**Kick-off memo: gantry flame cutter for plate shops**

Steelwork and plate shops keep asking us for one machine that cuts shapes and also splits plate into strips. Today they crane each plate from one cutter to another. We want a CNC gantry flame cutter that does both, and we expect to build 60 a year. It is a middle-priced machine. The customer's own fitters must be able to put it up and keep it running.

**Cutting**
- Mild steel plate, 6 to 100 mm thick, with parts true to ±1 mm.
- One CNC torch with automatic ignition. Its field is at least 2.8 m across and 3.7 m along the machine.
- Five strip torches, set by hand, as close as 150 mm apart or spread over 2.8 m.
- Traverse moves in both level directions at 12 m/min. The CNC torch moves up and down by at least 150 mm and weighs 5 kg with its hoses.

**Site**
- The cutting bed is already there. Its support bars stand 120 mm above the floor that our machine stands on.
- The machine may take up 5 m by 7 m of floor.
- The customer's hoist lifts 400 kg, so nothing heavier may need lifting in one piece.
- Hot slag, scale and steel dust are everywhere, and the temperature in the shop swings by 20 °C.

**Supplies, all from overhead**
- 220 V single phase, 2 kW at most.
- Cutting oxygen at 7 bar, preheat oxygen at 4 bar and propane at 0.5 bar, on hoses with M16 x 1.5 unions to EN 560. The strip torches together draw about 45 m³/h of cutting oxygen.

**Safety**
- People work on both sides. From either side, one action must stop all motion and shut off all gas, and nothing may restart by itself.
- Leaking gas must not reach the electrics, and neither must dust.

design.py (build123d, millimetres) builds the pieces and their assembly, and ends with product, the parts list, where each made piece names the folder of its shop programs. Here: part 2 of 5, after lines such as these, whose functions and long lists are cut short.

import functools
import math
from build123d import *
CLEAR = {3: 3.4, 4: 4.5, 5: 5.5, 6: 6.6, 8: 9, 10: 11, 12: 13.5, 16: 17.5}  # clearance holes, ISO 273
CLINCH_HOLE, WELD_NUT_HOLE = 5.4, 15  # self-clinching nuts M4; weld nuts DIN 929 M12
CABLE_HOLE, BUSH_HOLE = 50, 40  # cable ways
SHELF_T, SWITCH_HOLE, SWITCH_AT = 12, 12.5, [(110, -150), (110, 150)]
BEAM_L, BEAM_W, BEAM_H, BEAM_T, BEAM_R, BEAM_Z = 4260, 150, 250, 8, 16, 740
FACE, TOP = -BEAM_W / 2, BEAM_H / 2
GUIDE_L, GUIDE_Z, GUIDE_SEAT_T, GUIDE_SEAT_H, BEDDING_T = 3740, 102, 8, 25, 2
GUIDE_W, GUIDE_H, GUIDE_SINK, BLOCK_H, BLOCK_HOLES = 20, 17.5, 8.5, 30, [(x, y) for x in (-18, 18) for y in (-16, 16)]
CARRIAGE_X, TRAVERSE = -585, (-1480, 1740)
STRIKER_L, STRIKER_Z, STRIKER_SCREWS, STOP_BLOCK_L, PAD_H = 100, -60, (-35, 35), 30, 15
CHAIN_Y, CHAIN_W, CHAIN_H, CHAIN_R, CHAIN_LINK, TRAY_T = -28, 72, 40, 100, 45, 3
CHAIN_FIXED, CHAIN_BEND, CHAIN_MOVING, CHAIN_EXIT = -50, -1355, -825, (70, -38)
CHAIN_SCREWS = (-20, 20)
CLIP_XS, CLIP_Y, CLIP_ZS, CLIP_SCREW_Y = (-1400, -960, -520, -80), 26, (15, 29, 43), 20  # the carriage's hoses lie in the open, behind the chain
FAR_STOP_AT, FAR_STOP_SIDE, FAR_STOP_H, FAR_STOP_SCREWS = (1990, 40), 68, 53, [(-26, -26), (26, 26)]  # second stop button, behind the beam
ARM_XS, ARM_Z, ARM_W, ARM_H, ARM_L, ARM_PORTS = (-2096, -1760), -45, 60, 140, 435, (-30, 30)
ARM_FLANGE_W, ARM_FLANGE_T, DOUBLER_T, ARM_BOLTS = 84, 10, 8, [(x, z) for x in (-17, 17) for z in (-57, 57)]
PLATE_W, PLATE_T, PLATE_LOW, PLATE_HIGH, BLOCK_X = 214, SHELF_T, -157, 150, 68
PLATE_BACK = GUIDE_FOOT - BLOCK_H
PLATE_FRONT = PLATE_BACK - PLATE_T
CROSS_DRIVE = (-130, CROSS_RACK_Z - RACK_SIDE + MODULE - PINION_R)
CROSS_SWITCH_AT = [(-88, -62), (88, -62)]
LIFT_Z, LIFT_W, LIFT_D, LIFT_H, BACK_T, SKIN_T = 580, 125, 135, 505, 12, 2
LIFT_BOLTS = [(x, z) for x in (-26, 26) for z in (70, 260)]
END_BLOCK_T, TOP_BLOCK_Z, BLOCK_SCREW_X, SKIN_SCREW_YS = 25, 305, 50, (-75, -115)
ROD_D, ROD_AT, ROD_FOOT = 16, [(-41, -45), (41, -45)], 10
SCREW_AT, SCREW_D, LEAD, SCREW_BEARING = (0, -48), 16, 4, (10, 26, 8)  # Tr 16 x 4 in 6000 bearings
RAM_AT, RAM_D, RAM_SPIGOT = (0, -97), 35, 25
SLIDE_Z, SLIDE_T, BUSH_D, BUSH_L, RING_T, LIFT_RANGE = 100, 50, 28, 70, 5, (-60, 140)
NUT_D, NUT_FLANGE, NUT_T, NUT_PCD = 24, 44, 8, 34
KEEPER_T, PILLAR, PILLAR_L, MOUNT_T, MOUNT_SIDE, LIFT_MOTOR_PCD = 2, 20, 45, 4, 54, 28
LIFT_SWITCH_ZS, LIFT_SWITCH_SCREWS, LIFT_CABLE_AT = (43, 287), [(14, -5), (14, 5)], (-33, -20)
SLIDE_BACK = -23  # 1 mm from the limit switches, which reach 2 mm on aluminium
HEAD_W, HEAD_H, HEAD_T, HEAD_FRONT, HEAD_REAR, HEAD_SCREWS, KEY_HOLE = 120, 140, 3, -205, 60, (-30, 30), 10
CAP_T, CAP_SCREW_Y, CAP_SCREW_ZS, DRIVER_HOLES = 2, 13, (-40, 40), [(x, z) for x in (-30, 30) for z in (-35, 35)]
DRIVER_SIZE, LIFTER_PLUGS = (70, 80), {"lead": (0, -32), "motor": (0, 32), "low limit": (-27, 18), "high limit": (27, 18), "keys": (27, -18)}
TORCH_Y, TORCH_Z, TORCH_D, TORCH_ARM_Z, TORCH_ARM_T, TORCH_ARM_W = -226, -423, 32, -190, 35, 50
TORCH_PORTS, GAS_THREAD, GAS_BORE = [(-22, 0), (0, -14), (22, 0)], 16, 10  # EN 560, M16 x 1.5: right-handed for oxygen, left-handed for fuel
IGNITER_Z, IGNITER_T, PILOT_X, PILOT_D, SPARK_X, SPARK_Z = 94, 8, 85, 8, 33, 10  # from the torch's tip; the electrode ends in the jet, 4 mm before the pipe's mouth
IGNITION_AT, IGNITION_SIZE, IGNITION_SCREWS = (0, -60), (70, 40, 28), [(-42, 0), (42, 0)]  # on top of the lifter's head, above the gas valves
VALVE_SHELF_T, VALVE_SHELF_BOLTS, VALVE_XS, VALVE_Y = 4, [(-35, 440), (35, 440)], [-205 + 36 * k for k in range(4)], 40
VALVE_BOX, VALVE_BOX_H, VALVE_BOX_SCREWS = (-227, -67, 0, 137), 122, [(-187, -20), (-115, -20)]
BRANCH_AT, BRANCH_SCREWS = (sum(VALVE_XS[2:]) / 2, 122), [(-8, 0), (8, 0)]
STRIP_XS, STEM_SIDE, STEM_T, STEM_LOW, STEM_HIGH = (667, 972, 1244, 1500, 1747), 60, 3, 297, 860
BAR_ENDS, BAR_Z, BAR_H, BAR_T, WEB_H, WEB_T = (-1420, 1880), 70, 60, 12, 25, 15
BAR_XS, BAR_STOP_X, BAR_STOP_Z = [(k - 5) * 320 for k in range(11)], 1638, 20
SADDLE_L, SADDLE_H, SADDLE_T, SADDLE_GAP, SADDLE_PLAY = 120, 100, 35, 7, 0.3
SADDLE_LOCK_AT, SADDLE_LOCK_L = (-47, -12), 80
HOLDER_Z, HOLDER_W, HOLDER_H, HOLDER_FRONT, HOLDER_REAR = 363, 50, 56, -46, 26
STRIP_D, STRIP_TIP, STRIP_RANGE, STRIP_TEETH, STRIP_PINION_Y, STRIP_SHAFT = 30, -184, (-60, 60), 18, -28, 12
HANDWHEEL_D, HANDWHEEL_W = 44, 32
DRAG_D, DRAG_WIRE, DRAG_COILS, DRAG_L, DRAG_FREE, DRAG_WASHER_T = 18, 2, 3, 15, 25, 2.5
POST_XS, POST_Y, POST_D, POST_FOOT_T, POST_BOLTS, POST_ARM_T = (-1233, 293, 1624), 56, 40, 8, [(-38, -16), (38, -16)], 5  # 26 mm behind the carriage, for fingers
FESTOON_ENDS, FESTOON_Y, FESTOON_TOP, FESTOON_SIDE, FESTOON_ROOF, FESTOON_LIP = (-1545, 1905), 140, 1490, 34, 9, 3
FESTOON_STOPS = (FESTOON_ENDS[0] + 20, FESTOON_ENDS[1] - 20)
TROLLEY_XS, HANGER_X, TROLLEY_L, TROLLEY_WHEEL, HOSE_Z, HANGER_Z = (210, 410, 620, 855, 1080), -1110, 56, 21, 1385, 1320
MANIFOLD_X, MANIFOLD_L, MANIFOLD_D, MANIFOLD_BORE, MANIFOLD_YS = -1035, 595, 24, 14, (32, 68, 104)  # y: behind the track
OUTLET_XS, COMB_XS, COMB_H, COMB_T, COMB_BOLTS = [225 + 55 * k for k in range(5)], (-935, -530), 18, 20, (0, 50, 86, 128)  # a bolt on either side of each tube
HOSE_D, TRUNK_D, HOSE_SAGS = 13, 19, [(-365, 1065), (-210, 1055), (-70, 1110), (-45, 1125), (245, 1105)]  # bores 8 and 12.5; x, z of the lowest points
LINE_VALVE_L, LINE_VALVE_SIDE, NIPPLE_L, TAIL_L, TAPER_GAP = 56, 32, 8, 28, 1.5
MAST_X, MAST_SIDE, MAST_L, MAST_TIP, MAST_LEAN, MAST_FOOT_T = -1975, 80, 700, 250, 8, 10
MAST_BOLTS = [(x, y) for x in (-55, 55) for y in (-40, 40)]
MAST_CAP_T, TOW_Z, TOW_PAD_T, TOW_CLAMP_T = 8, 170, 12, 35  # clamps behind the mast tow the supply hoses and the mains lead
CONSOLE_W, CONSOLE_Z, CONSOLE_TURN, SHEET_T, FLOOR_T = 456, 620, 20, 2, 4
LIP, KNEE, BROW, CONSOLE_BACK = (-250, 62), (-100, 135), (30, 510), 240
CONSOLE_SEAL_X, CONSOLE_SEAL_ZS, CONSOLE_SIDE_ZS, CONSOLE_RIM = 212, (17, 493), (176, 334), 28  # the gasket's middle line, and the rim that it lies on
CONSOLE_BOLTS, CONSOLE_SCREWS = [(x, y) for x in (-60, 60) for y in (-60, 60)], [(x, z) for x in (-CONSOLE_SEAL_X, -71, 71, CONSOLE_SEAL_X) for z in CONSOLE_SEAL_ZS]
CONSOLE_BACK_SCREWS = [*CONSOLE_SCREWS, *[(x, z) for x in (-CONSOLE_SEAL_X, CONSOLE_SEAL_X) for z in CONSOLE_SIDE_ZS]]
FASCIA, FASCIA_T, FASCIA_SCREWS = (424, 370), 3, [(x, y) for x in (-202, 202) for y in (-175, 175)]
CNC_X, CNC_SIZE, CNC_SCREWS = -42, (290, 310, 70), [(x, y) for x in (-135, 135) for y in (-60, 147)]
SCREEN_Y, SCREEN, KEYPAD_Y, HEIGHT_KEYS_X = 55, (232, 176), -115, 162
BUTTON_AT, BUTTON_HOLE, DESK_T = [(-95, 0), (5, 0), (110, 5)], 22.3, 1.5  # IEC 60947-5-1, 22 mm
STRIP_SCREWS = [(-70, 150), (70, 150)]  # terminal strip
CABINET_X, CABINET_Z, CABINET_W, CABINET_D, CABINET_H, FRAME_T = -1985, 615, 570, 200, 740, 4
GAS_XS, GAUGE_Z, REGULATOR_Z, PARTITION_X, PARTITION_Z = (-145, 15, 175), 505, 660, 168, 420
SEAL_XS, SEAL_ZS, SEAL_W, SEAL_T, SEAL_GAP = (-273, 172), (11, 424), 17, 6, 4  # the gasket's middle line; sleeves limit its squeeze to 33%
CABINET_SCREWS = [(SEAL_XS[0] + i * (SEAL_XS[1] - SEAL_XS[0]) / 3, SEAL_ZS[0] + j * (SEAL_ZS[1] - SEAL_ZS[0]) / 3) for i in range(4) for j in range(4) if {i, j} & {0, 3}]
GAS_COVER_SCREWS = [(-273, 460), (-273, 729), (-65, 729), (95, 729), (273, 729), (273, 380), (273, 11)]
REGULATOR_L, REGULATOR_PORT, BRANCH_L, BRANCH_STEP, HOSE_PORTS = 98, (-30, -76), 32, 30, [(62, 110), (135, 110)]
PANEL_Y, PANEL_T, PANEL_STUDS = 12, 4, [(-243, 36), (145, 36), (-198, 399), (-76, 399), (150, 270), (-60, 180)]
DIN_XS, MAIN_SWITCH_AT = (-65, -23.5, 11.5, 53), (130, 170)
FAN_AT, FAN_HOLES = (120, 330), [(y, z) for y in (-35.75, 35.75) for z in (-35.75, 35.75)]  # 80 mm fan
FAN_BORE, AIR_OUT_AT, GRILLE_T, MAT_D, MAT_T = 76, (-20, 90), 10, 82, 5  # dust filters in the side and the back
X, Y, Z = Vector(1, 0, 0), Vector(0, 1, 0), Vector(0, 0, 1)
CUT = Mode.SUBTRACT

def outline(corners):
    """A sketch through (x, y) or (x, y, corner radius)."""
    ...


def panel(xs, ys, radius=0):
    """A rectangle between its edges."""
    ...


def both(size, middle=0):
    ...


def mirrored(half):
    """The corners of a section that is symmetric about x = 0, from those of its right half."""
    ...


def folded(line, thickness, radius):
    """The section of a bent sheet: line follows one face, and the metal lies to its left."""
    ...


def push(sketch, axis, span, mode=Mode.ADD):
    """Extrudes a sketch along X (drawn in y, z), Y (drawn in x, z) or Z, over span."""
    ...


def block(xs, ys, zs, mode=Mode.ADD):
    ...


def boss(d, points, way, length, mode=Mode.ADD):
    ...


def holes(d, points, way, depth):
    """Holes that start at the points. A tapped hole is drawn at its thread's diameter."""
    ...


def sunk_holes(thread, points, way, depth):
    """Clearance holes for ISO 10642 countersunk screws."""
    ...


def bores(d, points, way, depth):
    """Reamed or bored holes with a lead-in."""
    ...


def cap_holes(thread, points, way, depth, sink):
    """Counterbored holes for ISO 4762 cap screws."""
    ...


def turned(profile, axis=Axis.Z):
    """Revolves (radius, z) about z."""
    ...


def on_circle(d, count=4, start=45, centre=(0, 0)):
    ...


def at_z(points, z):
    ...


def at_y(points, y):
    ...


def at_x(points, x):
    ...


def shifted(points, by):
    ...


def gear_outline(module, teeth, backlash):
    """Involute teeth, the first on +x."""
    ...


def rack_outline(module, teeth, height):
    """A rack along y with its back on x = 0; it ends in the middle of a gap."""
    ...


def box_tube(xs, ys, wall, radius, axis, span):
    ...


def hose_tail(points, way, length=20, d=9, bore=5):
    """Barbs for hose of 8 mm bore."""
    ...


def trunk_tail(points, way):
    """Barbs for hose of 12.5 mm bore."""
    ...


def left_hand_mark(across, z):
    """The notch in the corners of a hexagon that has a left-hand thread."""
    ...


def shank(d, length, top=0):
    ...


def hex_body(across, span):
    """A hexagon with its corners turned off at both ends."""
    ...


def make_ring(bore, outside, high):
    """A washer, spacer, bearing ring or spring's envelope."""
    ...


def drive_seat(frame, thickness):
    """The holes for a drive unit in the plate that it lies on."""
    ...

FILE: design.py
def make_chain_tray():
    back = CHAIN_Y + CHAIN_W / 2 + 2 + TRAY_T + 3
    with BuildPart() as tray:
        push(folded([(CHAIN_Y - CHAIN_W / 2, 0), (back, 0), (back, 24)], TRAY_T, 3), X, (-1890, CHAIN_FIXED + 10))
        holes(CLEAR[6], [(CHAIN_FIXED - 20, CHAIN_Y + y, 0) for y in CHAIN_SCREWS], Z, TRAY_T)
    return tray.part


def make_drag_chain():
    """Side plates, cross bars, pin eyes and the dividers between cables and hoses; the lower run's middle lies on z = 0."""
    low, bend = CHAIN_FIXED - CHAIN_BEND, math.pi * CHAIN_R
    length = low + bend + CHAIN_MOVING - CHAIN_BEND

    def along(s):
        turn = min(max(s - low, 0), bend) / CHAIN_R
        x = CHAIN_BEND + max(low - s, 0) + max(s - low - bend, 0) - CHAIN_R * math.sin(turn)
        return Pos(x, 0, CHAIN_R * (1 - math.cos(turn))) * Rot(0, math.degrees(turn), 0)

    links = round(length / CHAIN_LINK)
    pins, ends = [along(k * length / links) for k in range(1, links)], [(CHAIN_FIXED - 20, -CHAIN_H / 2), (CHAIN_MOVING - 20, 2 * CHAIN_R - CHAIN_H / 2)]
    with BuildPart() as chain:
        for high, span, mode in ((CHAIN_H, both(CHAIN_W), Mode.ADD), (CHAIN_H - 8, (6 - CHAIN_W / 2, -1), CUT), (CHAIN_H - 8, (1, CHAIN_W / 2 - 6), CUT)):
            line = [(CHAIN_MOVING, 2 * CHAIN_R), (CHAIN_BEND, 2 * CHAIN_R), (CHAIN_BEND, 0), (CHAIN_FIXED, 0)]
            with BuildSketch() as band:
                with BuildLine():
                    for side in (high / 2, -high / 2):
                        Line((line[0][0], 2 * CHAIN_R + side), (CHAIN_BEND, 2 * CHAIN_R + side))
                        ThreePointArc((CHAIN_BEND, 2 * CHAIN_R + side), (CHAIN_BEND - CHAIN_R - side, CHAIN_R), (CHAIN_BEND, -side))
                        Line((CHAIN_BEND, -side), (CHAIN_FIXED, -side))
                    for x, z in (line[0], line[3]):
                        Line((x, z - high / 2), (x, z + high / 2))
                make_face()
            push(band.sketch, Y, span, mode)
        with Locations(*pins):
            Box(26, CHAIN_W - 12, CHAIN_H + 6, mode=CUT)
            Cylinder(5, CHAIN_W, rotation=(90, 0, 0), mode=CUT)
            with Locations(*[(0, 0, s * CHAIN_H / 2) for s in (-1, 1)]):
                Box(5, CHAIN_W, 5, rotation=(0, 45, 0), mode=CUT)
        for x, z in ends:  # end brackets, open above
            block(both(40, x), both(CHAIN_W - 12), (z + 4, z + CHAIN_H), CUT)
            holes(CLEAR[6], [(x, y, z) for y in CHAIN_SCREWS], Z, 4)
    return chain.part


def make_hose_clip():
    with BuildPart() as clip:
        block(both(20), both(HOSE_D + 5), (0, CLIP_ZS[-1] + HOSE_D / 2 + 2.5))
        block(both(20), (0, CLIP_SCREW_Y + 9), (0, 4))
        holes(HOSE_D + 0.4, [(-10, 0, z) for z in CLIP_ZS], X, 20)
        holes(CLEAR[6], [(0, CLIP_SCREW_Y, 0)], Z, 4)
    return clip.part


def make_stop_station():
    with BuildPart() as station:
        push(panel(both(FAR_STOP_SIDE), both(FAR_STOP_SIDE), 6), Z, (0, FAR_STOP_H))
        boss(29, [(0, 0, FAR_STOP_H)], Z, 8)
        holes(CLEAR[4], at_z(FAR_STOP_SCREWS, 0), Z, 4)
        holes(9, at_z(FAR_STOP_SCREWS, 4), Z, FAR_STOP_H)
    return station.part


def make_cabinet_arm():
    with BuildPart() as arm:
        box_tube(both(ARM_W), both(ARM_H), 4, 8, Y, (0, ARM_L))
    return arm.part


def make_arm_flange():
    with BuildPart() as flange:
        push(panel(both(ARM_FLANGE_W), both(160), 8), Y, (0, ARM_FLANGE_T))
        holes(BUSH_HOLE + 7, [(0, 0, z) for z in ARM_PORTS], Y, ARM_FLANGE_T)  # the beam's cable bushes pass through
        holes(8, at_y(ARM_BOLTS, 0), Y, ARM_FLANGE_T)
    return flange.part


def make_cabinet_doubler():
    """Clamps the cabinet's wall to an arm's flange."""
    with BuildPart() as doubler:
        push(panel(both(ARM_FLANGE_W), both(148), 8), Y, (0, DOUBLER_T))
        holes(BUSH_HOLE, [(0, 0, z) for z in ARM_PORTS], Y, DOUBLER_T)
        holes(CLEAR[8], at_y(ARM_BOLTS, 0), Y, DOUBLER_T)
    return doubler.part


# ---------------------------------------------------------------- carriage
CROSS_SEAT = Plane(origin=(CROSS_DRIVE[0], PLATE_FRONT, CROSS_DRIVE[1]), x_dir=-Z, z_dir=-Y).location
BLOCKS_AT = [(x, z) for z in (-GUIDE_Z, GUIDE_Z) for x in (-BLOCK_X, BLOCK_X)]
BLOCK_SCREWS = [p for at in BLOCKS_AT for p in shifted(BLOCK_HOLES, at)]


def make_carriage_plate():
    side, ear = PLATE_W / 2, CROSS_DRIVE[0] - 68
    with BuildPart() as plate:
        corners = [(-side, PLATE_LOW, 6), (side, PLATE_LOW, 6), (side, PLATE_HIGH, 6), (-side, PLATE_HIGH, 6), (-side, 85, 8), (ear, 85, 12), (ear, 10, 12), (-side, -50, 12)]
        push(outline(corners), Y, (PLATE_FRONT, PLATE_BACK))
        cap_holes(5, at_y(BLOCK_SCREWS, PLATE_FRONT), Y, PLATE_T, 5.5)
        drive_seat(CROSS_SEAT, PLATE_T)
        holes(8, at_y(shifted(LIFT_BOLTS, (0, LIFT_Z - BEAM_Z)), PLATE_FRONT), Y, PLATE_T)
        cap_holes(6, [(x, PLATE_FRONT, STRIKER_Z) for x in STRIKER_SCREWS], Y, PLATE_T, 6.5)
        holes(SWITCH_HOLE, at_y(CROSS_SWITCH_AT, PLATE_FRONT), Y, PLATE_T)
    return plate.part


def make_striker():
    with BuildPart() as striker:
        block(both(STRIKER_L), (0, 35), both(20))
        holes(6, [(x, 0, 0) for x in STRIKER_SCREWS], Y, 14)
    return striker.part


# ---------------------------------------------------------------- lifter
BLOCK_ZS, BLOCK_HALF = (0, TOP_BLOCK_Z), LIFT_W / 2 - SKIN_T
BLOCK_SCREWS_AT = [(s * BLOCK_SCREW_X, z + END_BLOCK_T / 2) for z in BLOCK_ZS for s in (-1, 1)]
SKIN_SCREWS = [(y, z + END_BLOCK_T / 2) for z in BLOCK_ZS for y in SKIN_SCREW_YS]
PILLARS = shifted([(x, y) for x in (-PILLAR, PILLAR) for y in (-PILLAR, PILLAR)], SCREW_AT)
LIFT_SWITCH_HOLES = [p for z in LIFT_SWITCH_ZS for p in shifted(LIFT_SWITCH_SCREWS, (0, z))]


def make_lifter_back():
    with BuildPart() as back:
        block(both(LIFT_W), (-BACK_T, 0), (0, LIFT_H))
        holes(CLEAR[8], at_y(LIFT_BOLTS, 0), -Y, BACK_T)
        sunk_holes(6, at_y(BLOCK_SCREWS_AT, 0), -Y, BACK_T)
        holes(3, at_y(LIFT_SWITCH_HOLES, 0), -Y, BACK_T)
        holes(6, at_y(VALVE_SHELF_BOLTS, 0), -Y, BACK_T)
        holes(6, [(x, -BACK_T / 2, LIFT_H) for x in HEAD_SCREWS], -Z, 14)
    return back.part


def end_block():
    front = SKIN_T - LIFT_D
    push(outline(mirrored([(BLOCK_HALF, -BACK_T), (BLOCK_HALF, front, 4)])), Z, (0, END_BLOCK_T))
    holes(6, [(s * BLOCK_SCREW_X, -BACK_T, END_BLOCK_T / 2) for s in (-1, 1)], -Y, 15)
    for s in (-1, 1):
        holes(4, [(s * BLOCK_HALF, y, END_BLOCK_T / 2) for y in SKIN_SCREW_YS], -X * s, 10)


def make_bottom_block():
    with BuildPart() as bottom:
        end_block()
        bores(ROD_D, at_z(ROD_AT, END_BLOCK_T), -Z, END_BLOCK_T - ROD_FOOT)
        holes(SCREW_BEARING[1] - 4, [(*SCREW_AT, END_BLOCK_T)], -Z, 12)
        bores(SCREW_BEARING[1], [(*SCREW_AT, END_BLOCK_T)], -Z, SCREW_BEARING[2] + 1)  # a sliding fit: the upper bearing takes the thrust
        holes(RAM_D + 2, [(*RAM_AT, 0)], Z, END_BLOCK_T)
    return bottom.part


def make_top_block():
    with BuildPart() as top:
        end_block()
        holes(ROD_D, at_z(ROD_AT, 0), Z, END_BLOCK_T)
        holes(SCREW_BEARING[1] - 4, [(*SCREW_AT, 0)], Z, END_BLOCK_T)
        bores(SCREW_BEARING[1], [(*SCREW_AT, END_BLOCK_T)], -Z, SCREW_BEARING[2])
        holes(4, at_z(PILLARS, END_BLOCK_T), -Z, 10)
        holes(CLEAR[8], [(*LIFT_CABLE_AT, 0)], Z, END_BLOCK_T)
        for x, y in ROD_AT:
            holes(6, [(math.copysign(BLOCK_HALF, x), y, END_BLOCK_T / 2)], X * -math.copysign(1, x), BLOCK_HALF - abs(x))
    return top.part


def make_guide_rod():
    with BuildPart() as rod:
        boss(ROD_D - 0.01, [(0, 0, 0)], Z, TOP_BLOCK_Z + END_BLOCK_T - ROD_FOOT)
        chamfer(rod.edges().filter_by(GeomType.CIRCLE), 1)
    return rod.part


def make_lifter_slide():
    with BuildPart() as slide:
        push(outline(mirrored([(59, SLIDE_BACK, 5), (59, -66, 5), (26, -85, 12), (26, -123, 12)])), Z, (0, SLIDE_T))
        bores(BUSH_D, at_z(ROD_AT, SLIDE_T), -Z, SLIDE_T)
        holes(NUT_D + 0.5, [(*SCREW_AT, 0)], Z, SLIDE_T)
        holes(RAM_SPIGOT, [(*RAM_AT, 0)], Z, SLIDE_T)
        holes(5, at_z(on_circle(NUT_PCD, centre=SCREW_AT), SLIDE_T), -Z, 12)
    return slide.part


BUSH_GROOVES = [(BUSH_L - SLIDE_T) / 2 - 1.6, (BUSH_L + SLIDE_T) / 2]


def make_ball_bush():
    r, root = BUSH_D / 2, BUSH_D / 2 - 0.7
    grooves = [p for z in BUSH_GROOVES for p in ((r, z), (root, z), (root, z + 1.6), (r, z + 1.6))]
    with BuildPart() as bush:
        turned([(ROD_D / 2 + 0.02, 0), (r - 0.5, 0), (r, 0.5), *grooves, (r, BUSH_L - 0.5), (r - 0.5, BUSH_L), (ROD_D / 2 + 0.02, BUSH_L)])
    return bush.part


BEARING_ZS = (END_BLOCK_T - 1 - SCREW_BEARING[2], TOP_BLOCK_Z + END_BLOCK_T - SCREW_BEARING[2])
SCREW_NECK = TOP_BLOCK_Z + END_BLOCK_T
MOUNT_Z = SCREW_NECK + KEEPER_T + PILLAR_L


def make_lead_screw():
    low, high, r = BEARING_ZS[0] + SCREW_BEARING[2], BEARING_ZS[1], SCREW_D / 2
    with BuildPart() as screw:
        turned([(0, BEARING_ZS[0]), (4.5, BEARING_ZS[0]), (5.005, BEARING_ZS[0] + 0.5), (5.005, low), (6.5, low), (6.5, low + 2), (r, low + 3), (r, high - 3), (6.5, high - 2), (6.5, high),
                (5, high), (5, SCREW_NECK + 10), (4, SCREW_NECK + 10), (4, SCREW_NECK + 27), (0, SCREW_NECK + 27)])
        block((3, 4), both(8), (SCREW_NECK + 12, SCREW_NECK + 27), CUT)
    return screw.part


def make_lead_nut():
    with BuildPart() as nut:
        turned([(SCREW_D / 2 + 0.05, -30), (NUT_D / 2, -30), (NUT_D / 2, 0), (NUT_FLANGE / 2, 0), (NUT_FLANGE / 2, NUT_T), (SCREW_D / 2 + 0.05, NUT_T)])
        holes(CLEAR[5], at_z(on_circle(NUT_PCD), 0), Z, NUT_T)
    return nut.part


def make_bearing_keeper():
    with BuildPart() as keeper:
        push(panel(both(MOUNT_SIDE), both(MOUNT_SIDE), 5), Z, (0, KEEPER_T))
        holes(SCREW_BEARING[1] - 4, [(0, 0, 0)], Z, KEEPER_T)
        holes(CLEAR[4], at_z(shifted(PILLARS, [-v for v in SCREW_AT]), 0), Z, KEEPER_T)
    return keeper.part


def make_motor_mount():
    with BuildPart() as mount:
        push(panel(both(MOUNT_SIDE), both(MOUNT_SIDE), 5), Z, (0, MOUNT_T))
        holes(22.3, [(0, 0, 0)], Z, MOUNT_T)
        holes(CLEAR[3], at_z(on_circle(LIFT_MOTOR_PCD, start=0), 0), Z, MOUNT_T)
        holes(CLEAR[4], at_z(shifted(PILLARS, [-v for v in SCREW_AT]), 0), Z, MOUNT_T)
    return mount.part


COUPLING_Z, COUPLING_L, COUPLING_SCREWS = SCREW_NECK + 13, 30, (6, 24)


def make_coupling():
    with BuildPart() as coupling:
        add(make_ring(8.02, 20, COUPLING_L))
        for k in range(4):
            block((-10, 6) if k % 2 else (-6, 10), both(20), both(0.8, 12 + 2 * k), CUT)
        holes(4, [(10, 0, z) for z in COUPLING_SCREWS], -X, 8)
    return coupling.part


def make_lift_motor():
    with BuildPart() as motor:
        turned([(4.1, -2.5), (11, -2.5), (11, 0), (18, 0), (18, 33), (17.9, 33), (17.9, 90), (16, 90), (16, 104), (0, 104), (0, 10.2), (4.1, 10.2)])
        holes(3, at_z(on_circle(LIFT_MOTOR_PCD, start=0), 0), Z, 7)
    return motor.part


def make_lift_motor_shaft():
    with BuildPart() as shaft:
        boss(8, [(0, 0, -20)], Z, 30)
        block((3, 4), both(8), (-20, -5), CUT)
    return shaft.part


def make_lift_switch():
    with BuildPart() as switch:
        push(panel((-9, 21), both(19), 1.5), Y, (-10, 0))
        holes(3.2, at_y(LIFT_SWITCH_SCREWS, 0), -Y, 10)
        holes(6, at_y(LIFT_SWITCH_SCREWS, -10), Y, 4)
    return switch.part


RAM_L = SLIDE_Z - TORCH_ARM_Z


def make_ram():
    top = RAM_L + SLIDE_T - 1
    with BuildPart() as ram:
        r, spigot = RAM_D / 2 - 0.01, RAM_SPIGOT / 2 - 0.01
        turned([(0, 0), (r - 1, 0), (r, 1), (r, RAM_L), (spigot, RAM_L), (spigot, top - 1), (spigot - 1, top), (0, top)])
        holes(10, [(0, 0, top)], -Z, 24)
    return ram.part


ARM_REACH = TORCH_Y - RAM_AT[1]
ARM_CLAMP_YS, ARM_SLIT = (RAM_D / 2 + 10, ARM_REACH - TORCH_D / 2 - 10), 2


def make_torch_arm():
    ends = (ARM_CLAMP_YS[1] - 10, ARM_CLAMP_YS[0] + 10)
    with BuildPart() as arm:
        push(panel(both(TORCH_ARM_W), ends, 3), Z, (0, TORCH_ARM_T))
        bores(RAM_D, [(0, 0, TORCH_ARM_T)], -Z, TORCH_ARM_T)
        bores(TORCH_D + 0.05, [(0, ARM_REACH, TORCH_ARM_T)], -Z, TORCH_ARM_T)
        for ys in ((0, ends[1]), (ends[0], ARM_REACH)):
            block(both(ARM_SLIT), ys, (0, TORCH_ARM_T), CUT)
        holes(6, [(0, y, TORCH_ARM_T / 2) for y in ARM_CLAMP_YS], -X, TORCH_ARM_W / 2)
        cap_holes(6, [(TORCH_ARM_W / 2, y, TORCH_ARM_T / 2) for y in ARM_CLAMP_YS], -X, TORCH_ARM_W / 2, 6.5)
    return arm.part


def make_lifter_cover():
    with BuildPart() as cover:
        push(folded([(-LIFT_W / 2, -BACK_T), (-LIFT_W / 2, -LIFT_D), (LIFT_W / 2, -LIFT_D), (LIFT_W / 2, -BACK_T)], SKIN_T, 2), Z, (0, LIFT_H - 0.5))
        holes(CLEAR[4], at_x(SKIN_SCREWS, -LIFT_W / 2), X, LIFT_W)
    return cover.part


CAP_SCREWS = [(y, HEAD_H / 2 + z) for y in (HEAD_FRONT + CAP_SCREW_Y, HEAD_REAR - CAP_SCREW_Y) for z in CAP_SCREW_ZS]


def make_lifter_head():
    with BuildPart() as head:
        box_tube(both(HEAD_W), (0, HEAD_H), HEAD_T, 5, Y, (HEAD_FRONT, HEAD_REAR))
        holes(CLEAR[6], [(x, -BACK_T / 2, 0) for x in HEAD_SCREWS], Z, HEAD_T)
        holes(KEY_HOLE, [(x, -BACK_T / 2, HEAD_H) for x in HEAD_SCREWS], -Z, HEAD_T)  # for the key
        holes(30, [(0, -90, 0)], Z, HEAD_T)
        holes(4, at_z(shifted(IGNITION_SCREWS, IGNITION_AT), HEAD_H), -Z, HEAD_T)
        holes(CLEAR[4], at_x(CAP_SCREWS, -HEAD_W / 2), X, HEAD_W)
    return head.part


CAP_HALF = HEAD_W / 2 - HEAD_T - 0.4


def make_head_cap(front=False):
    """Silicone closes the joint round it."""
    with BuildPart() as cap:
        push(folded([(-CAP_HALF, 22), (-CAP_HALF, 0), (CAP_HALF, 0), (CAP_HALF, 22)], CAP_T, 2), Z, both(HEAD_H - 2 * HEAD_T - 2.4))
        holes(CLINCH_HOLE, [(-CAP_HALF, CAP_SCREW_Y, z) for z in CAP_SCREW_ZS], X, 2 * CAP_HALF)
        holes(16.3, [(0, 0, -20)], Y, CAP_T)
        if front:
            holes(4.2, at_y(DRIVER_HOLES, 0), Y, CAP_T)
    return cap.part


def make_head_front():
    return make_head_cap(front=True)


def make_lifter_board():
    with BuildPart() as board:
        push(panel(both(DRIVER_SIZE[0]), both(DRIVER_SIZE[1])), Z, (0, 1.6))
        holes(3.2, at_z(DRIVER_HOLES, 0), Z, 1.6)
    return board.part


def make_height_keypad():
    with BuildPart() as keypad:
        push(panel(both(88), both(112), 4), Z, (0, 1))
        boss(20, [(0, y, 1) for y in (-30, 0, 30)], Z, 1.2)  # lower, take this height, raise
    return keypad.part


SHELF_Z = BEAM_Z + TOP + TRAY_T + 2 * CHAIN_R - LIFT_Z
CHAIN_END = (CHAIN_MOVING - CARRIAGE_X - 20, CHAIN_Y - PLATE_FRONT)
VALVE_SCREWS = [(0, -12), (0, 12)]


def make_valve_shelf():
    with BuildPart() as shelf:
        push(folded([(VALVE_BOX[3], 0), (0, 0), (0, -65)], VALVE_SHELF_T, 4), X, (CHAIN_END[0] - 20, LIFT_W / 2 - 5))
        block((CHAIN_END[0] - 20, VALVE_BOX[0]), (0, CHAIN_END[1] - CHAIN_W / 2), (-65, 0), CUT)
        block((VALVE_BOX[0], -LIFT_W / 2), (0, VALVE_SHELF_T), (-65, -32), CUT)
        holes(CLEAR[6], at_y(shifted(VALVE_SHELF_BOLTS, (0, -SHELF_Z)), 0), Y, VALVE_SHELF_T)
        holes(CLEAR[6], [(CHAIN_END[0], CHAIN_END[1] + y, 0) for y in CHAIN_SCREWS], -Z, VALVE_SHELF_T)
        holes(CLEAR[4], at_z(shifted(BRANCH_SCREWS, BRANCH_AT), 0), -Z, VALVE_SHELF_T)
        holes(CLEAR[4], [(x, VALVE_Y + y, 0) for x in VALVE_XS for _, y in VALVE_SCREWS], -Z, VALVE_SHELF_T)
        holes(4, at_y(VALVE_BOX_SCREWS, 0), Y, VALVE_SHELF_T)
    return shelf.part


def make_valve_cover():
    left, right, _, rear = VALVE_BOX
    with BuildPart() as cover:
        push(folded([(rear, 1), (rear, VALVE_BOX_H), (-SHEET_T, VALVE_BOX_H), (-SHEET_T, -32)], SHEET_T, 2), X, (left, right))
        for x in VALVE_XS:  # open below, so that it lifts off the hoses
            push(panel(both(20, x), (-50, 26), 9), Y, (-SHEET_T, 0), CUT)
        holes(CLEAR[4], at_y(VALVE_BOX_SCREWS, 0), -Y, SHEET_T)
    return cover.part


def make_gas_valve():
    with BuildPart() as valve:
        block(both(26), both(36), (0, 26))
        boss(14, [(0, 0, 26)], Z, 52)
        push(panel(both(30), both(34), 4), Z, (30, 70))
        for way in (Y, -Y):
            hose_tail([way * 18 + Z * 13], way, 18)
        holes(4, at_z(VALVE_SCREWS, 0), Z, 7)
    return valve.part


def make_ignition_unit():
    long, wide, high = IGNITION_SIZE
    with BuildPart() as unit:
        push(panel(both(long), both(wide), 3), Z, (0, high))
        push(panel(both(2 * IGNITION_SCREWS[1][0] + 12), both(14), 3), Z, (0, 3))
        boss(10, [(long / 2, 0, high - 10)], X, 2)  # high-tension outlet
        holes(CLEAR[4], at_z(IGNITION_SCREWS, 0), Z, 3)
    return unit.part


def make_fuel_branch():
    """One inlet on top; outlets to the fuel valve and the pilot valve."""
    outlets = [(x - BRANCH_AT[0], -7, 13) for x in VALVE_XS[2:]]
    with BuildPart() as branch:
        block(both(54), both(14), (0, 26))
        hose_tail(outlets, -Y, 18)
        hose_tail([(0, 0, 26)], Z, 18)
        holes(5, outlets, Y, 7)
        holes(5, [(outlets[0][0], 0, 13)], X, outlets[1][0] - outlets[0][0])
        holes(5, [(0, 0, 13)], Z, 13)
        holes(4, at_z(BRANCH_SCREWS, 0), Z, 8)
    return branch.part


# ---------------------------------------------------------------- torches
def make_nozzle():
    with BuildPart() as nozzle:
        turned([(0.8, 0), (4, 0), (7, 16), (8, 45), (9.5, 45), (7, 58), (0.8, 58)])
    return nozzle.part


def torch_barrel(d, neck, length):
    """Nozzle nut and barrel; the nozzle's tip is at z = 0."""
    hex_body(24, (45, 68))
    turned([(0, 68), (11, 68), (11, neck), (d / 2 - 1, neck + 12), (d / 2, neck + 13), (d / 2, length), (0, length)])
    revolve(Plane.XZ.location * outline([(0, 45), (9.5, 45), (7, 58), (0, 58)]), Axis.Z, mode=CUT)


TORCH_L, TORCH_INLET = 440, 590


def make_torch():
    with BuildPart() as torch:
        torch_barrel(TORCH_D, 70, TORCH_L)
        push(outline(mirrored([(TORCH_D / 2, TORCH_L), (31, TORCH_L + 40, 10), (31, TORCH_L + 75)])), Y, (-23, 16))
        boss(GAS_THREAD, at_z(TORCH_PORTS, TORCH_L + 75), Z, TORCH_INLET - TORCH_L - 75)
        for (x, y), way in zip(TORCH_PORTS, (-X, -Y, X)):  # hand valves
            boss(11, [(x, y, TORCH_L + 105)], way, 20)
            boss(24, [Vector(x, y, TORCH_L + 105) + way * 18], way, 10)
    return torch.part


def make_arrestor(fuel=False):
    with BuildPart() as arrestor:
        hex_body(20, (0, 16))
        boss(20, [(0, 0, 16)], Z, 36)
        hose_tail([(0, 0, 52)], Z)
        holes(GAS_THREAD, [(0, 0, 0)], Z, 10)
        if fuel:
            left_hand_mark(20, 8)
    return arrestor.part


def make_igniter_bracket():
    with BuildPart() as bracket:
        push(outline([(-26, -26, 20), (20, -26, 12), (30, -12, 8), (PILOT_X + 13, -12, 6), (PILOT_X + 13, 12, 6), (30, 12, 8), (20, 26, 12), (-26, 26, 20)]), Z, (0, IGNITER_T))
        holes(TORCH_D + 0.4, [(0, 0, 0)], Z, IGNITER_T)
        holes(PILOT_D + 0.2, [(PILOT_X, 0, 0)], Z, IGNITER_T)
        holes(10, [(SPARK_X, 0, 0)], Z, IGNITER_T)
        holes(5, [(0, -26, IGNITER_T / 2)], Y, 26)
        holes(4, [(PILOT_X, -12, IGNITER_T / 2)], Y, 12)
    return bracket.part


PILOT_TOP, PILOT_DROP, PILOT_R, PILOT_BEND, PILOT_END = 140, 103, 24, 80, 27
PILOT_VALVE_L = 45


def make_pilot_pipe():
    with BuildPart() as pipe:
        with BuildLine(Plane.XZ) as path:
            drop = Line((0, 0), (0, -PILOT_DROP))
            bend = JernArc(drop @ 1, drop % 1, PILOT_R, -PILOT_BEND)
            Line(bend @ 1, bend @ 1 + (bend % 1) * PILOT_END)
        with BuildSketch():
            Circle(PILOT_D / 2)
            Circle(PILOT_D / 2 - 1.5, mode=CUT)
        sweep(path=path.line)
    return pipe.part


def make_pilot_valve():
    with BuildPart() as valve:
        hex_body(17, (0, PILOT_VALVE_L))
        boss(GAS_THREAD, [(0, 0, PILOT_VALVE_L)], Z, 12)
        boss(9, [(0, 0, 28)], -Y, 18)
        boss(20, [(0, -16, 28)], -Y, 8)
        holes(PILOT_D, [(0, 0, 0)], Z, 10)
    return valve.part


def make_spark_electrode():
    tip = SPARK_Z - IGNITER_Z - IGNITER_T
    with BuildPart() as electrode:
        hex_body(14, (0, 6))
        turned([(0, tip), (1.2, tip), (1.2, tip + 20), (3.5, tip + 20), (3.5, -12), (5, -12), (5, 0), (4, 6), (4, 30), (0, 30)])
    return electrode.part


# ---------------------------------------------------------------- strip stations
BAR_L, BAR_MID = BAR_ENDS[1] - BAR_ENDS[0], sum(BAR_ENDS) / 2
BAR_STOPS = [(-BAR_STOP_X, BAR_STOP_Z), (BAR_STOP_X, BAR_STOP_Z)]


def make_strip_web():
    with BuildPart() as web:
        block(both(BAR_L), (0, WEB_T), both(WEB_H))
        holes(8, [(x, 0, 0) for x in BAR_XS], Y, WEB_T)
    return web.part


def make_strip_bar():
    with BuildPart() as bar:
        block(both(BAR_L), (0, BAR_T), both(BAR_H))
        sunk_holes(8, [(x, BAR_T, 0) for x in BAR_XS], -Y, BAR_T)
        holes(6, at_y(BAR_STOPS, 0), Y, BAR_T)
    return bar.part


SLOT_YS = (WEB_T - SADDLE_GAP, WEB_T - SADDLE_GAP + BAR_T + SADDLE_PLAY)
CLAMP_SCREW_Y = WEB_T - SADDLE_GAP + BAR_T / 2


def make_saddle():
    """The clamp screw lifts it until the foot of its T-slot bears on the bar; the lock screw then draws both lips against the bar's face."""
    back = SLOT_YS[1] - SADDLE_PLAY / 2
    with BuildPart() as saddle:
        block(both(SADDLE_L), (0, SADDLE_T), both(SADDLE_H))
        block(both(SADDLE_L), (0, back), both(WEB_H + 11), CUT)
        block(both(SADDLE_L), (SLOT_YS[0] - SADDLE_PLAY / 2, back), (-BAR_H / 2, BAR_H / 2 + SADDLE_PLAY), CUT)
        holes(8, [(0, CLAMP_SCREW_Y, SADDLE_H / 2)], -Z, (SADDLE_H - BAR_H) / 2)
        holes(8, at_y([SADDLE_LOCK_AT], SADDLE_T), -Y, SADDLE_T - back)
    return saddle.part


def make_stem():
    with BuildPart() as stem:
        box_tube(both(STEM_SIDE), both(STEM_SIDE), STEM_T, 5, Z, (0, STEM_HIGH - STEM_LOW))
    return stem.part


def make_stem_plug():
    inside = STEM_SIDE - 2 * STEM_T + 0.08  # its ribs, 1 mm oversize, are drawn pressed in
    with BuildPart() as plug:
        push(panel(both(STEM_SIDE), both(STEM_SIDE), 5), Z, (0, 4))
        box_tube(both(inside), both(inside), 2, 3, Z, (-14, 0))
    return plug.part


STRIP_RACK_W, STRIP_RACK_TEETH, STRIP_FACE = 8, 45, 20


def make_torch_holder():
    with BuildPart() as holder:
        block(both(HOLDER_W), (HOLDER_FRONT, HOLDER_REAR), both(HOLDER_H))
        bores(STRIP_D + 0.1, [(0, 0, HOLDER_H / 2)], -Z, HOLDER_H)
        block(both(STRIP_RACK_W + 0.4), (-20.5, 0), both(HOLDER_H), CUT)
        holes(STRIP_SHAFT, [(-HOLDER_W / 2, STRIP_PINION_Y, 0)], X, HOLDER_W)
        holes(STRIP_TEETH + 3, [(HOLDER_W / 2, STRIP_PINION_Y, 0)], -X, (HOLDER_W + STRIP_FACE) / 2)
        holes(6, [(0, HOLDER_REAR, 0)], -Y, HOLDER_REAR)
    return holder.part


STRIP_SHAFT_END = -HOLDER_W / 2 - DRAG_WASHER_T - 2 - HANDWHEEL_W
DRAG_SEAT = HANDWHEEL_W + 2 - DRAG_L  # from the handwheel's outer face


def make_strip_pinion():
    r = STRIP_SHAFT / 2 - 0.025
    with BuildPart() as pinion:
        push(gear_outline(1, STRIP_TEETH, 0.1), Z, both(STRIP_FACE))
        turned([(0, STRIP_SHAFT_END), (r - 0.5, STRIP_SHAFT_END), (r, STRIP_SHAFT_END + 0.5), (r, -STRIP_FACE / 2), (0, -STRIP_FACE / 2)])
        block((5, r), both(STRIP_SHAFT), (STRIP_SHAFT_END, STRIP_SHAFT_END + DRAG_SEAT), CUT)
    return pinion.part


HANDWHEEL_HUB, HANDWHEEL_SCREW_Z = 26, 14


def make_handwheel():
    r, bore = HANDWHEEL_D / 2, STRIP_SHAFT / 2
    with BuildPart() as wheel:
        turned([(bore, 0), (r - 1, 0), (r, 1), (r, 9), (r - 1, 10), (HANDWHEEL_HUB / 2, 10), (HANDWHEEL_HUB / 2, HANDWHEEL_W),
                (DRAG_D / 2 + 0.5, HANDWHEEL_W), (DRAG_D / 2 + 0.5, DRAG_SEAT), (bore, DRAG_SEAT)])
        holes(5, [(HANDWHEEL_HUB / 2, 0, HANDWHEEL_SCREW_Z)], -X, HANDWHEEL_HUB / 2)
    return wheel.part


def make_drag_spring():
    return make_ring(DRAG_D - 2 * DRAG_WIRE, DRAG_D, DRAG_L)


STRIP_HEAD = HOLDER_H / 2 - STRIP_RANGE[0] - STRIP_TIP

STRIP_CLIP = -HOLDER_H / 2 - STRIP_RANGE[1] - STRIP_TIP
STRIP_PORTS, STRIP_INLET = [(-16, 4), (0, -12), (16, 4)], STRIP_HEAD + 130


def make_strip_torch():
    with BuildPart() as torch:
        torch_barrel(STRIP_D, 76, STRIP_HEAD)
        push(panel(both(50), both(40), 8), Z, (STRIP_HEAD, STRIP_HEAD + 45))
        boss(14, at_z(STRIP_PORTS, STRIP_HEAD + 45), Z, 85)  # hand valves and built-in arrestors
        hose_tail(at_z(STRIP_PORTS, STRIP_INLET), Z)
        for (x, y), z in zip(STRIP_PORTS, (62, 90, 62)):
            boss(8, [(x, y, STRIP_HEAD + z)], Y, 28 - y)
            boss(20, [(x, 26, STRIP_HEAD + z)], Y, 9)
        rack = Plane(origin=(-STRIP_RACK_W / 2, -13, -STRIP_TIP), x_dir=-Y, z_dir=X)
        extrude(rack.location * rack_outline(1, STRIP_RACK_TEETH, 7), amount=STRIP_RACK_W, dir=X)
        revolve(Plane.XZ.location * panel((14.3, STRIP_D / 2), (STRIP_CLIP - 1.6, STRIP_CLIP)), Axis.Z, mode=CUT)
    return torch.part


# ---------------------------------------------------------------- festoon and mast
POST_Z = BEAM_Z + TOP + POST_FOOT_T


def make_post():
    return make_ring(POST_D - 6, POST_D, FESTOON_TOP - POST_Z)


def make_post_foot():
    with BuildPart() as foot:
        push(panel(both(104), (-30, 26), 8), Z, (-POST_FOOT_T, 0))
        holes(CLEAR[8], at_z(POST_BOLTS, 0), -Z, POST_FOOT_T)
        holes(CLEAR[10], [(0, 0, 0)], -Z, POST_FOOT_T)  # drain
    return foot.part


def make_post_arm():
    with BuildPart() as arm:
        push(panel(both(POST_D + 10), (-POST_D / 2 - 5, FESTOON_Y - POST_Y + 18), 12), Z, (0, POST_ARM_T))
        holes(CLEAR[8], [(0, FESTOON_Y - POST_Y, 0)], Z, POST_ARM_T)
    return arm.part


FESTOON_SECTION = mirrored([(FESTOON_SIDE / 2, 0), (FESTOON_SIDE / 2, -FESTOON_SIDE), (6, -FESTOON_SIDE), (6, FESTOON_LIP - FESTOON_SIDE),
                            (FESTOON_SIDE / 2 - FESTOON_LIP, FESTOON_LIP - FESTOON_SIDE), (FESTOON_SIDE / 2 - FESTOON_LIP, -FESTOON_ROOF)])


def make_festoon_track():
    with BuildPart() as track:
        push(outline(FESTOON_SECTION), X, FESTOON_ENDS)
        holes(8, [(x, 0, 0) for x in POST_XS], -Z, FESTOON_ROOF)
        holes(6, [(x, 0, 0) for x in (*COMB_XS, *FESTOON_STOPS)], -Z, FESTOON_ROOF)
    return track.part


def make_trolley(hose_z, wide):
    """A loop for the hoses under four wheels; z = 0 is the track's top. The wheels are drawn as one with it"""
    axle, drop = FESTOON_LIP - FESTOON_SIDE + TROLLEY_WHEEL / 2, hose_z - FESTOON_TOP
    with BuildPart() as trolley:
        block(both(TROLLEY_L), both(11), (-FESTOON_SIDE - 4, axle + 9))
        boss(TROLLEY_WHEEL, [(x, -13.5, axle) for x in (-14, 14)], Y, 27)
        block(both(12), both(3), (drop + 12, -FESTOON_SIDE))
        box_tube(both(wide + 6), both(26, drop + 3), 3, 8, X, both(14))
    return trolley.part


def make_manifold():
    """Deburred, degreased for oxygen and pressure-tested before its fittings go in."""
    with BuildPart() as manifold:
        boss(MANIFOLD_D, [(0, 0, 0)], X, MANIFOLD_L)
        holes(MANIFOLD_BORE, [(0, 0, 0)], X, MANIFOLD_L)
        holes(16, [(0, 0, 0)], X, 14)
        holes(16, [(MANIFOLD_L, 0, 0)], -X, 14)
        holes(10, [(x, 0, 0) for x in OUTLET_XS], -Z, MANIFOLD_D)
    return manifold.part


def make_manifold_clamp():
    """Half of a pipe clamp; the tubes' axes lie on z = 0, and the bolts close a gap of 0.2."""
    with BuildPart() as clamp:
        block(both(COMB_T), (COMB_BOLTS[0] - 15, COMB_BOLTS[-1] + 10), (0.1, COMB_H))
        holes(MANIFOLD_D, [(-COMB_T / 2, y, 0) for y in MANIFOLD_YS], X, COMB_T)
        holes(CLEAR[6], [(0, y, 0) for y in COMB_BOLTS], Z, COMB_H)
    return clamp.part


def make_hose_fitting():
    """Its taper thread seals by itself, so the hexagon stands clear of the tube."""
    with BuildPart() as fitting:
        hex_body(14, (TAPER_GAP, TAPER_GAP + 7))
        boss(10, [(0, 0, TAPER_GAP)], -Z, TAPER_GAP + 6)
        hose_tail([(0, 0, TAPER_GAP + 7)], Z)
        holes(5, [(0, 0, -6)], Z, TAPER_GAP + 13)
    return fitting.part


def make_manifold_plug():
    with BuildPart() as plug:
        hex_body(21, (0, 7))
        turned([*shank(16, 11), (0, 0)])
    return plug.part


def make_line_valve():
    """Gas passes along x; it is drawn open"""
    with BuildPart() as valve:
        block((0, LINE_VALVE_L), both(LINE_VALVE_SIDE), both(LINE_VALVE_SIDE))
        boss(14, [(LINE_VALVE_L / 2, 0, LINE_VALVE_SIDE / 2)], Z, 46)
        holes(GAS_BORE, [(0, 0, 0)], X, LINE_VALVE_L)
        holes(GAS_THREAD, [(0, 0, 0)], X, 13)
        holes(GAS_THREAD, [(LINE_VALVE_L, 0, 0)], -X, 13)
    return valve.part


def make_valve_coil():
    with BuildPart() as coil:
        push(panel(both(40, LINE_VALVE_L / 2), both(30), 5), Z, (LINE_VALVE_SIDE / 2, 56))
        holes(14, [(LINE_VALVE_L / 2, 0, 0)], Z, 56)
    return coil.part


def make_nipple(tail=False):
    with BuildPart() as nipple:
        hex_body(21, (0, NIPPLE_L))
        boss(GAS_THREAD, [(0, 0, 0)], -Z, 11)
        if tail:
            trunk_tail([(0, 0, NIPPLE_L)], Z)
        else:
            boss(GAS_THREAD, [(0, 0, NIPPLE_L)], Z, 11)
        holes(GAS_BORE, [(0, 0, -11)], Z, NIPPLE_L + 22)
    return nipple.part


def mast_tube(length):
    box_tube(both(MAST_SIDE), both(MAST_SIDE), 3, 6, Z, (-20, length + 20))


def mitre(z, angle, keep):
    split(bisect_by=Plane(Pos(0, 0, z) * Rot(0, angle, 0)), keep=keep)


def make_mast():
    with BuildPart() as mast:
        mast_tube(MAST_L)
        mitre(0, 0, Keep.TOP)
        mitre(MAST_L, -MAST_LEAN / 2, Keep.BOTTOM)
    return mast.part


def make_mast_top():
    with BuildPart() as top:
        mast_tube(MAST_TIP)
        mitre(0, MAST_LEAN / 2, Keep.TOP)
        mitre(MAST_TIP, 0, Keep.BOTTOM)
    return top.part


def make_mast_foot():
    with BuildPart() as foot:
        push(panel(both(140), both(110), 10), Z, (-MAST_FOOT_T, 0))
        holes(CABLE_HOLE + 10, [(0, 0, 0)], -Z, MAST_FOOT_T)
        holes(CLEAR[8], at_z(MAST_BOLTS, 0), -Z, MAST_FOOT_T)
    return foot.part


def make_mast_cap():
    with BuildPart() as cap:
        push(panel(both(MAST_SIDE), both(MAST_SIDE), 6), Z, (0, MAST_CAP_T))
        holes(20, [(0, 0, 0)], Z, MAST_CAP_T)
    return cap.part


def make_tow_pad():
    with BuildPart() as pad:
        block(both(56), both(30), (0, TOW_PAD_T))
        holes(8, [(0, 0, 0)], Z, TOW_PAD_T)
    return pad.part


def make_tow_clamp(second):
    """Twin clamp DIN 3015-3 for a supply hose and a second hose or lead; its halves are drawn as one"""
    with BuildPart() as clamp:
        block(both(67), both(30), (0, TOW_CLAMP_T))
        for x, d in ((-18, TRUNK_D), (18, second)):
            holes(d, [(x, -15, TOW_CLAMP_T / 2)], Y, 30)
        holes(CLEAR[8], [(0, 0, 0)], Z, TOW_CLAMP_T)
    return clamp.part


def make_mains_inlet():
    """Keyed three-pole socket, M20 x 1.5."""
    with BuildPart() as inlet:
        hex_body(27, (0, 4))
        turned([*shank(20, 14), (10, 14), (8, 14), (8, 4), (0, 4)])
        boss(2.5, at_z(on_circle(8, 3), 4), Z, 8)
    return inlet.part


# ---------------------------------------------------------------- console
def slope(low, high):
    """The middle of a sloping face of the console, with z out of it and y uphill."""
    return Pos(0, (low[0] + high[0]) / 2, (low[1] + high[1]) / 2) * Rot(math.degrees(math.atan2(high[1] - low[1], high[0] - low[0])), 0, 0)


DESK, PANEL = slope(LIP, KNEE), slope(KNEE, BROW)
CONSOLE_IN, CONSOLE_TOP_SCREWS = both(CONSOLE_W - 2 * SHEET_T), [p for p in CONSOLE_SCREWS if p[1] > KNEE[1]]


def make_console_side():
    with BuildPart() as side:
        push(outline([(LIP[0], 0), (CONSOLE_BACK, 0), (CONSOLE_BACK, BROW[1], 4), (*BROW, 4), (*KNEE, 2), (*LIP, 4)]), X, both(SHEET_T))
    return side.part


def make_console_front():
    with BuildPart() as front:
        push(folded([(CONSOLE_BACK, BROW[1] - 28), (CONSOLE_BACK, BROW[1]), BROW, KNEE, LIP, (LIP[0], 0)], SHEET_T, 2), X, CONSOLE_IN)
        holes(CLINCH_HOLE, at_y(CONSOLE_TOP_SCREWS, CONSOLE_BACK), -Y, SHEET_T)
        extrude(PANEL * panel(both(CNC_SIZE[0] + 10, CNC_X), both(CNC_SIZE[1] + 10), 4), amount=SHEET_T, both=True, mode=CUT)
        with Locations(PANEL):
            holes(CLINCH_HOLE, at_z(FASCIA_SCREWS, 0), -Z, SHEET_T)
            holes(18, [(HEIGHT_KEYS_X, 0, 0)], -Z, SHEET_T)
        with Locations(DESK):
            holes(BUTTON_HOLE, at_z(BUTTON_AT, 0), -Z, SHEET_T)
    return front.part


def make_console_floor():
    with BuildPart() as floor:
        push(folded([(LIP[0] + SHEET_T, 0), (CONSOLE_BACK, 0), (CONSOLE_BACK, 28)], FLOOR_T, FLOOR_T), X, CONSOLE_IN)
        holes(4, at_y([p for p in CONSOLE_SCREWS if p[1] < KNEE[1]], CONSOLE_BACK), -Y, FLOOR_T)
        holes(BUSH_HOLE, [(0, 0, 0)], Z, FLOOR_T)
        holes(CLEAR[8], at_z(CONSOLE_BOLTS, 0), Z, FLOOR_T)
        holes(4, at_z(STRIP_SCREWS, 0), Z, FLOOR_T)
    return floor.part


def vents(points, axis, span):
    with BuildSketch() as slots:
        with Locations(*points):
            SlotOverall(60, 5)
    push(slots.sketch, axis, span, CUT)


def make_console_back():
    with BuildPart() as back:
        push(panel(both(CONSOLE_W), (2, BROW[1] - 2), 4), Y, (0, SHEET_T))
        holes(CLEAR[4], at_y(CONSOLE_BACK_SCREWS, 0), Y, SHEET_T)
    return back.part


def make_console_jamb():
    """Joins the rims of floor and front, so that the gasket's seat is unbroken."""
    with BuildPart() as jamb:
        push(panel(both(CONSOLE_RIM), (CONSOLE_RIM, BROW[1] - CONSOLE_RIM)), Y, (-FLOOR_T, 0))
        holes(4, at_y([(0, z) for z in CONSOLE_SIDE_ZS], 0), -Y, FLOOR_T)
    return jamb.part


def make_console_gasket():
    low, high = CONSOLE_SEAL_ZS
    with BuildPart() as gasket:
        for out, radius, mode in ((SEAL_W / 2, 6, Mode.ADD), (-SEAL_W / 2, 4, CUT)):
            push(panel(both(2 * (CONSOLE_SEAL_X + out)), (low - out, high + out), radius), Y, (0, SEAL_T), mode)
        holes(8.2, at_y(CONSOLE_BACK_SCREWS, 0), Y, SEAL_T)
    return gasket.part


def make_fascia():
    """Bedded in sealant, as is the controller behind it."""
    with BuildPart() as fascia:
        push(panel(both(FASCIA[0]), both(FASCIA[1]), 6), Z, (0, FASCIA_T))
        push(panel(both(SCREEN[0], CNC_X), both(SCREEN[1], SCREEN_Y), 3), Z, (0, FASCIA_T), CUT)
        holes(CLEAR[4], at_z([*FASCIA_SCREWS, *shifted(CNC_SCREWS, (CNC_X, 0))], 0), Z, FASCIA_T)
        holes(18, [(HEIGHT_KEYS_X, 0, 0), (CNC_X, KEYPAD_Y, 0)], Z, FASCIA_T)
    return fascia.part


CNC_PLUGS = [(x, -90) for x in (-90, -30, 30, 90)]


def make_controller():
    wide, high, deep = CNC_SIZE
    with BuildPart() as controller:
        block(both(wide), both(high), (-deep, 0))
        holes(4, at_z(CNC_SCREWS, 0), -Z, 8)
        for x, y in CNC_PLUGS:  # D-sub sockets
            push(outline(shifted(mirrored([(20, 5), (17, -5)]), (x, y))), Z, (-deep - 7, -deep))
    return controller.part


def make_screen():
    with BuildPart() as screen:
        push(panel(both(SCREEN[0] - 1), both(SCREEN[1] - 1), 3), Z, (0, FASCIA_T - 0.5))
    return screen.part


def make_keypad():
    with BuildPart() as keypad:
        push(panel(both(304), both(92), 4), Z, (0, 1))
        letters = [(-135 + 24 * i, 26 * j) for i in range(7) for j in (-1, 0, 1)]
        arrows = [(45 + 23 * i, 26 * j) for i in range(5) for j in (-1, 0, 1) if (i + j) % 2]
        with Locations(*at_z(letters + arrows, 1.6)):
            Box(18, 18, 1.2)
    return keypad.part


def make_desk_plate():
    with BuildPart() as plate:
        push(panel(both(410), both(120), 6), Z, (0, DESK_T))
        holes(BUTTON_HOLE, at_z(BUTTON_AT, 0), Z, DESK_T)
    return plate.part


def make_button_body():
    with BuildPart() as body:
        turned([(0, -22), (11, -22), (11, 0), (14.5, 0), (14.5, 8, 2), (0, 8)])
    return body.part


def make_button_cap(d, high):
    with BuildPart() as cap:
        turned([(0, 8), (10, 8), (10, high - 14 if d > 22 else 9), (d / 2, high - 10 if d > 22 else 9.5), (d / 2, high, min(d / 8, high - 10)), (0, high)])
    return cap.part


def make_switch_handle():
    with BuildPart() as handle:
        boss(26, [(0, 0, 8)], Z, 5)
        push(panel(both(34), both(8), 3), Z, (13, 26))
        holes(6, [(9, -4, 20)], Y, 8)  # for a padlock
    return handle.part


def make_contact_block():
    with BuildPart() as contacts:
        block(both(30), both(40), (-24, 0))
        block(both(20), both(40), (-48, -24))
        holes(22, [(0, 0, 0)], -Z, 21)
    return contacts.part


def make_terminal_strip():
    with BuildPart() as strip:
        block(both(156), both(24), (0, 5))
        block(both(124), both(24), (5, 12))
        with Locations(*[(-60 + 10 * k, 0, 14) for k in range(13)]):
            Box(1.5, 24, 6)
        holes(CLEAR[4], [(x, 0, 0) for x, _ in STRIP_SCREWS], Z, 5)
    return strip.part


# ---------------------------------------------------------------- cabinet
CABINET_ARMS = [(x - CABINET_X, BEAM_Z + ARM_Z - CABINET_Z) for x in ARM_XS]
CABINET_BOLTS = [p for at in CABINET_ARMS for p in shifted(ARM_BOLTS, at)]
CABINET_PORTS = shifted([(0, z) for z in ARM_PORTS], CABINET_ARMS[0])  # only the left arm leads into the beam
GAUGE_SCREWS = [p for x in GAS_XS for p in on_circle(75, 3, 90, (x, GAUGE_Z))]
CABINET_IN = CABINET_W / 2 - SHEET_T


def make_cabinet_body():
    half = CABINET_W / 2
    with BuildPart() as body:
        push(folded([(-half, CABINET_D), (-half, 0), (half, 0), (half, CABINET_D)], SHEET_T, 2), Z, (SHEET_T, CABINET_H - SHEET_T))
        holes(CLEAR[8], at_y(CABINET_BOLTS, 0), Y, SHEET_T)
        holes(BUSH_HOLE + 7, at_y(CABINET_PORTS, 0), Y, SHEET_T)
        holes(64, [(x, 0, GAUGE_Z) for x in GAS_XS], Y, SHEET_T)
        holes(CLEAR[3], at_y(GAUGE_SCREWS, 0), Y, SHEET_T)
        holes(30.5, [(x, 0, REGULATOR_Z) for x in GAS_XS], Y, SHEET_T)
        holes(7.1, at_y(PANEL_STUDS, 0), Y, SHEET_T)
        holes(BUTTON_HOLE, at_x([MAIN_SWITCH_AT], -half), X, SHEET_T)
        holes(CABLE_HOLE, at_x(HOSE_PORTS, half), -X, SHEET_T)
        holes(CLEAR[4], at_x(shifted(FAN_HOLES, FAN_AT), -half), X, SHEET_T)
        holes(FAN_BORE, at_x([FAN_AT], -half), X, SHEET_T)
        vents([(CABINET_D / 2, CABINET_H - 30 - 16 * k) for k in range(6)], X, (-half, -CABINET_IN))
    return body.part


def round_seal(out, radius):
    """A rectangle so far outside the gasket's middle line."""
    return panel((SEAL_XS[0] - out, SEAL_XS[1] + out), (SEAL_ZS[0] - out, SEAL_ZS[1] + out), radius)


def gas_side(rim, gap, radius):
    """The gas room seen from behind: rim inside the cabinet's outline, and gap outside the gasket's middle line."""
    side, top, x, z = CABINET_W / 2 - rim, CABINET_H - rim, SEAL_XS[1] + gap, SEAL_ZS[1] + gap
    return outline([(*corner, radius) for corner in ((-side, z), (x, z), (x, rim), (side, rim), (side, top), (-side, top))])


def make_cabinet_frame():
    """Closes the back of the case and of the partition, and gives the gasket an unbroken seat."""
    with BuildPart() as frame:
        push(panel(both(2 * CABINET_IN), (SHEET_T, CABINET_H - SHEET_T)), Y, (-FRAME_T, 0))
        push(round_seal(-9, 4), Y, (-FRAME_T, 0), CUT)
        push(gas_side(20, 26, 6), Y, (-FRAME_T, 0), CUT)
        holes(4, at_y([*CABINET_SCREWS, *GAS_COVER_SCREWS], 0), -Y, FRAME_T)
    return frame.part


def make_cabinet_gasket():
    with BuildPart() as gasket:
        push(round_seal(SEAL_W / 2, 6), Y, (0, SEAL_T))
        push(round_seal(-SEAL_W / 2, 4), Y, (0, SEAL_T), CUT)
        holes(6.2, at_y(CABINET_SCREWS, 0), Y, SEAL_T)
    return gasket.part


FLOOR_GLANDS, EARTH_STUD, LUG_REACH = [(x, 150) for x in (0, 60, 120)], (-140, 150), 24


def make_cabinet_lid(floor=False):
    with BuildPart() as lid:
        push(panel(both(CABINET_W), (0, CABINET_D), 4), Z, (0, SHEET_T))
        if floor:
            holes(16.3, at_z(FLOOR_GLANDS, 0), Z, SHEET_T)
            holes(CLEAR[6], [(*EARTH_STUD, 0)], Z, SHEET_T)
            push(panel((190, 270), (40, 180), 10), Z, (0, SHEET_T), CUT)  # leaked fuel gas sinks out here
    return lid.part


def make_cabinet_floor():
    return make_cabinet_lid(floor=True)


def make_earth_lug():
    with BuildPart() as lug:
        boss(12, [(0, 0, 0)], Z, 1)
        block((0, LUG_REACH - 10), both(5), (0, 1))
        boss(5, [(LUG_REACH - 11, 0, 2.5)], X, 11)
        holes(6.4, [(0, 0, 0)], Z, 1)
    return lug.part
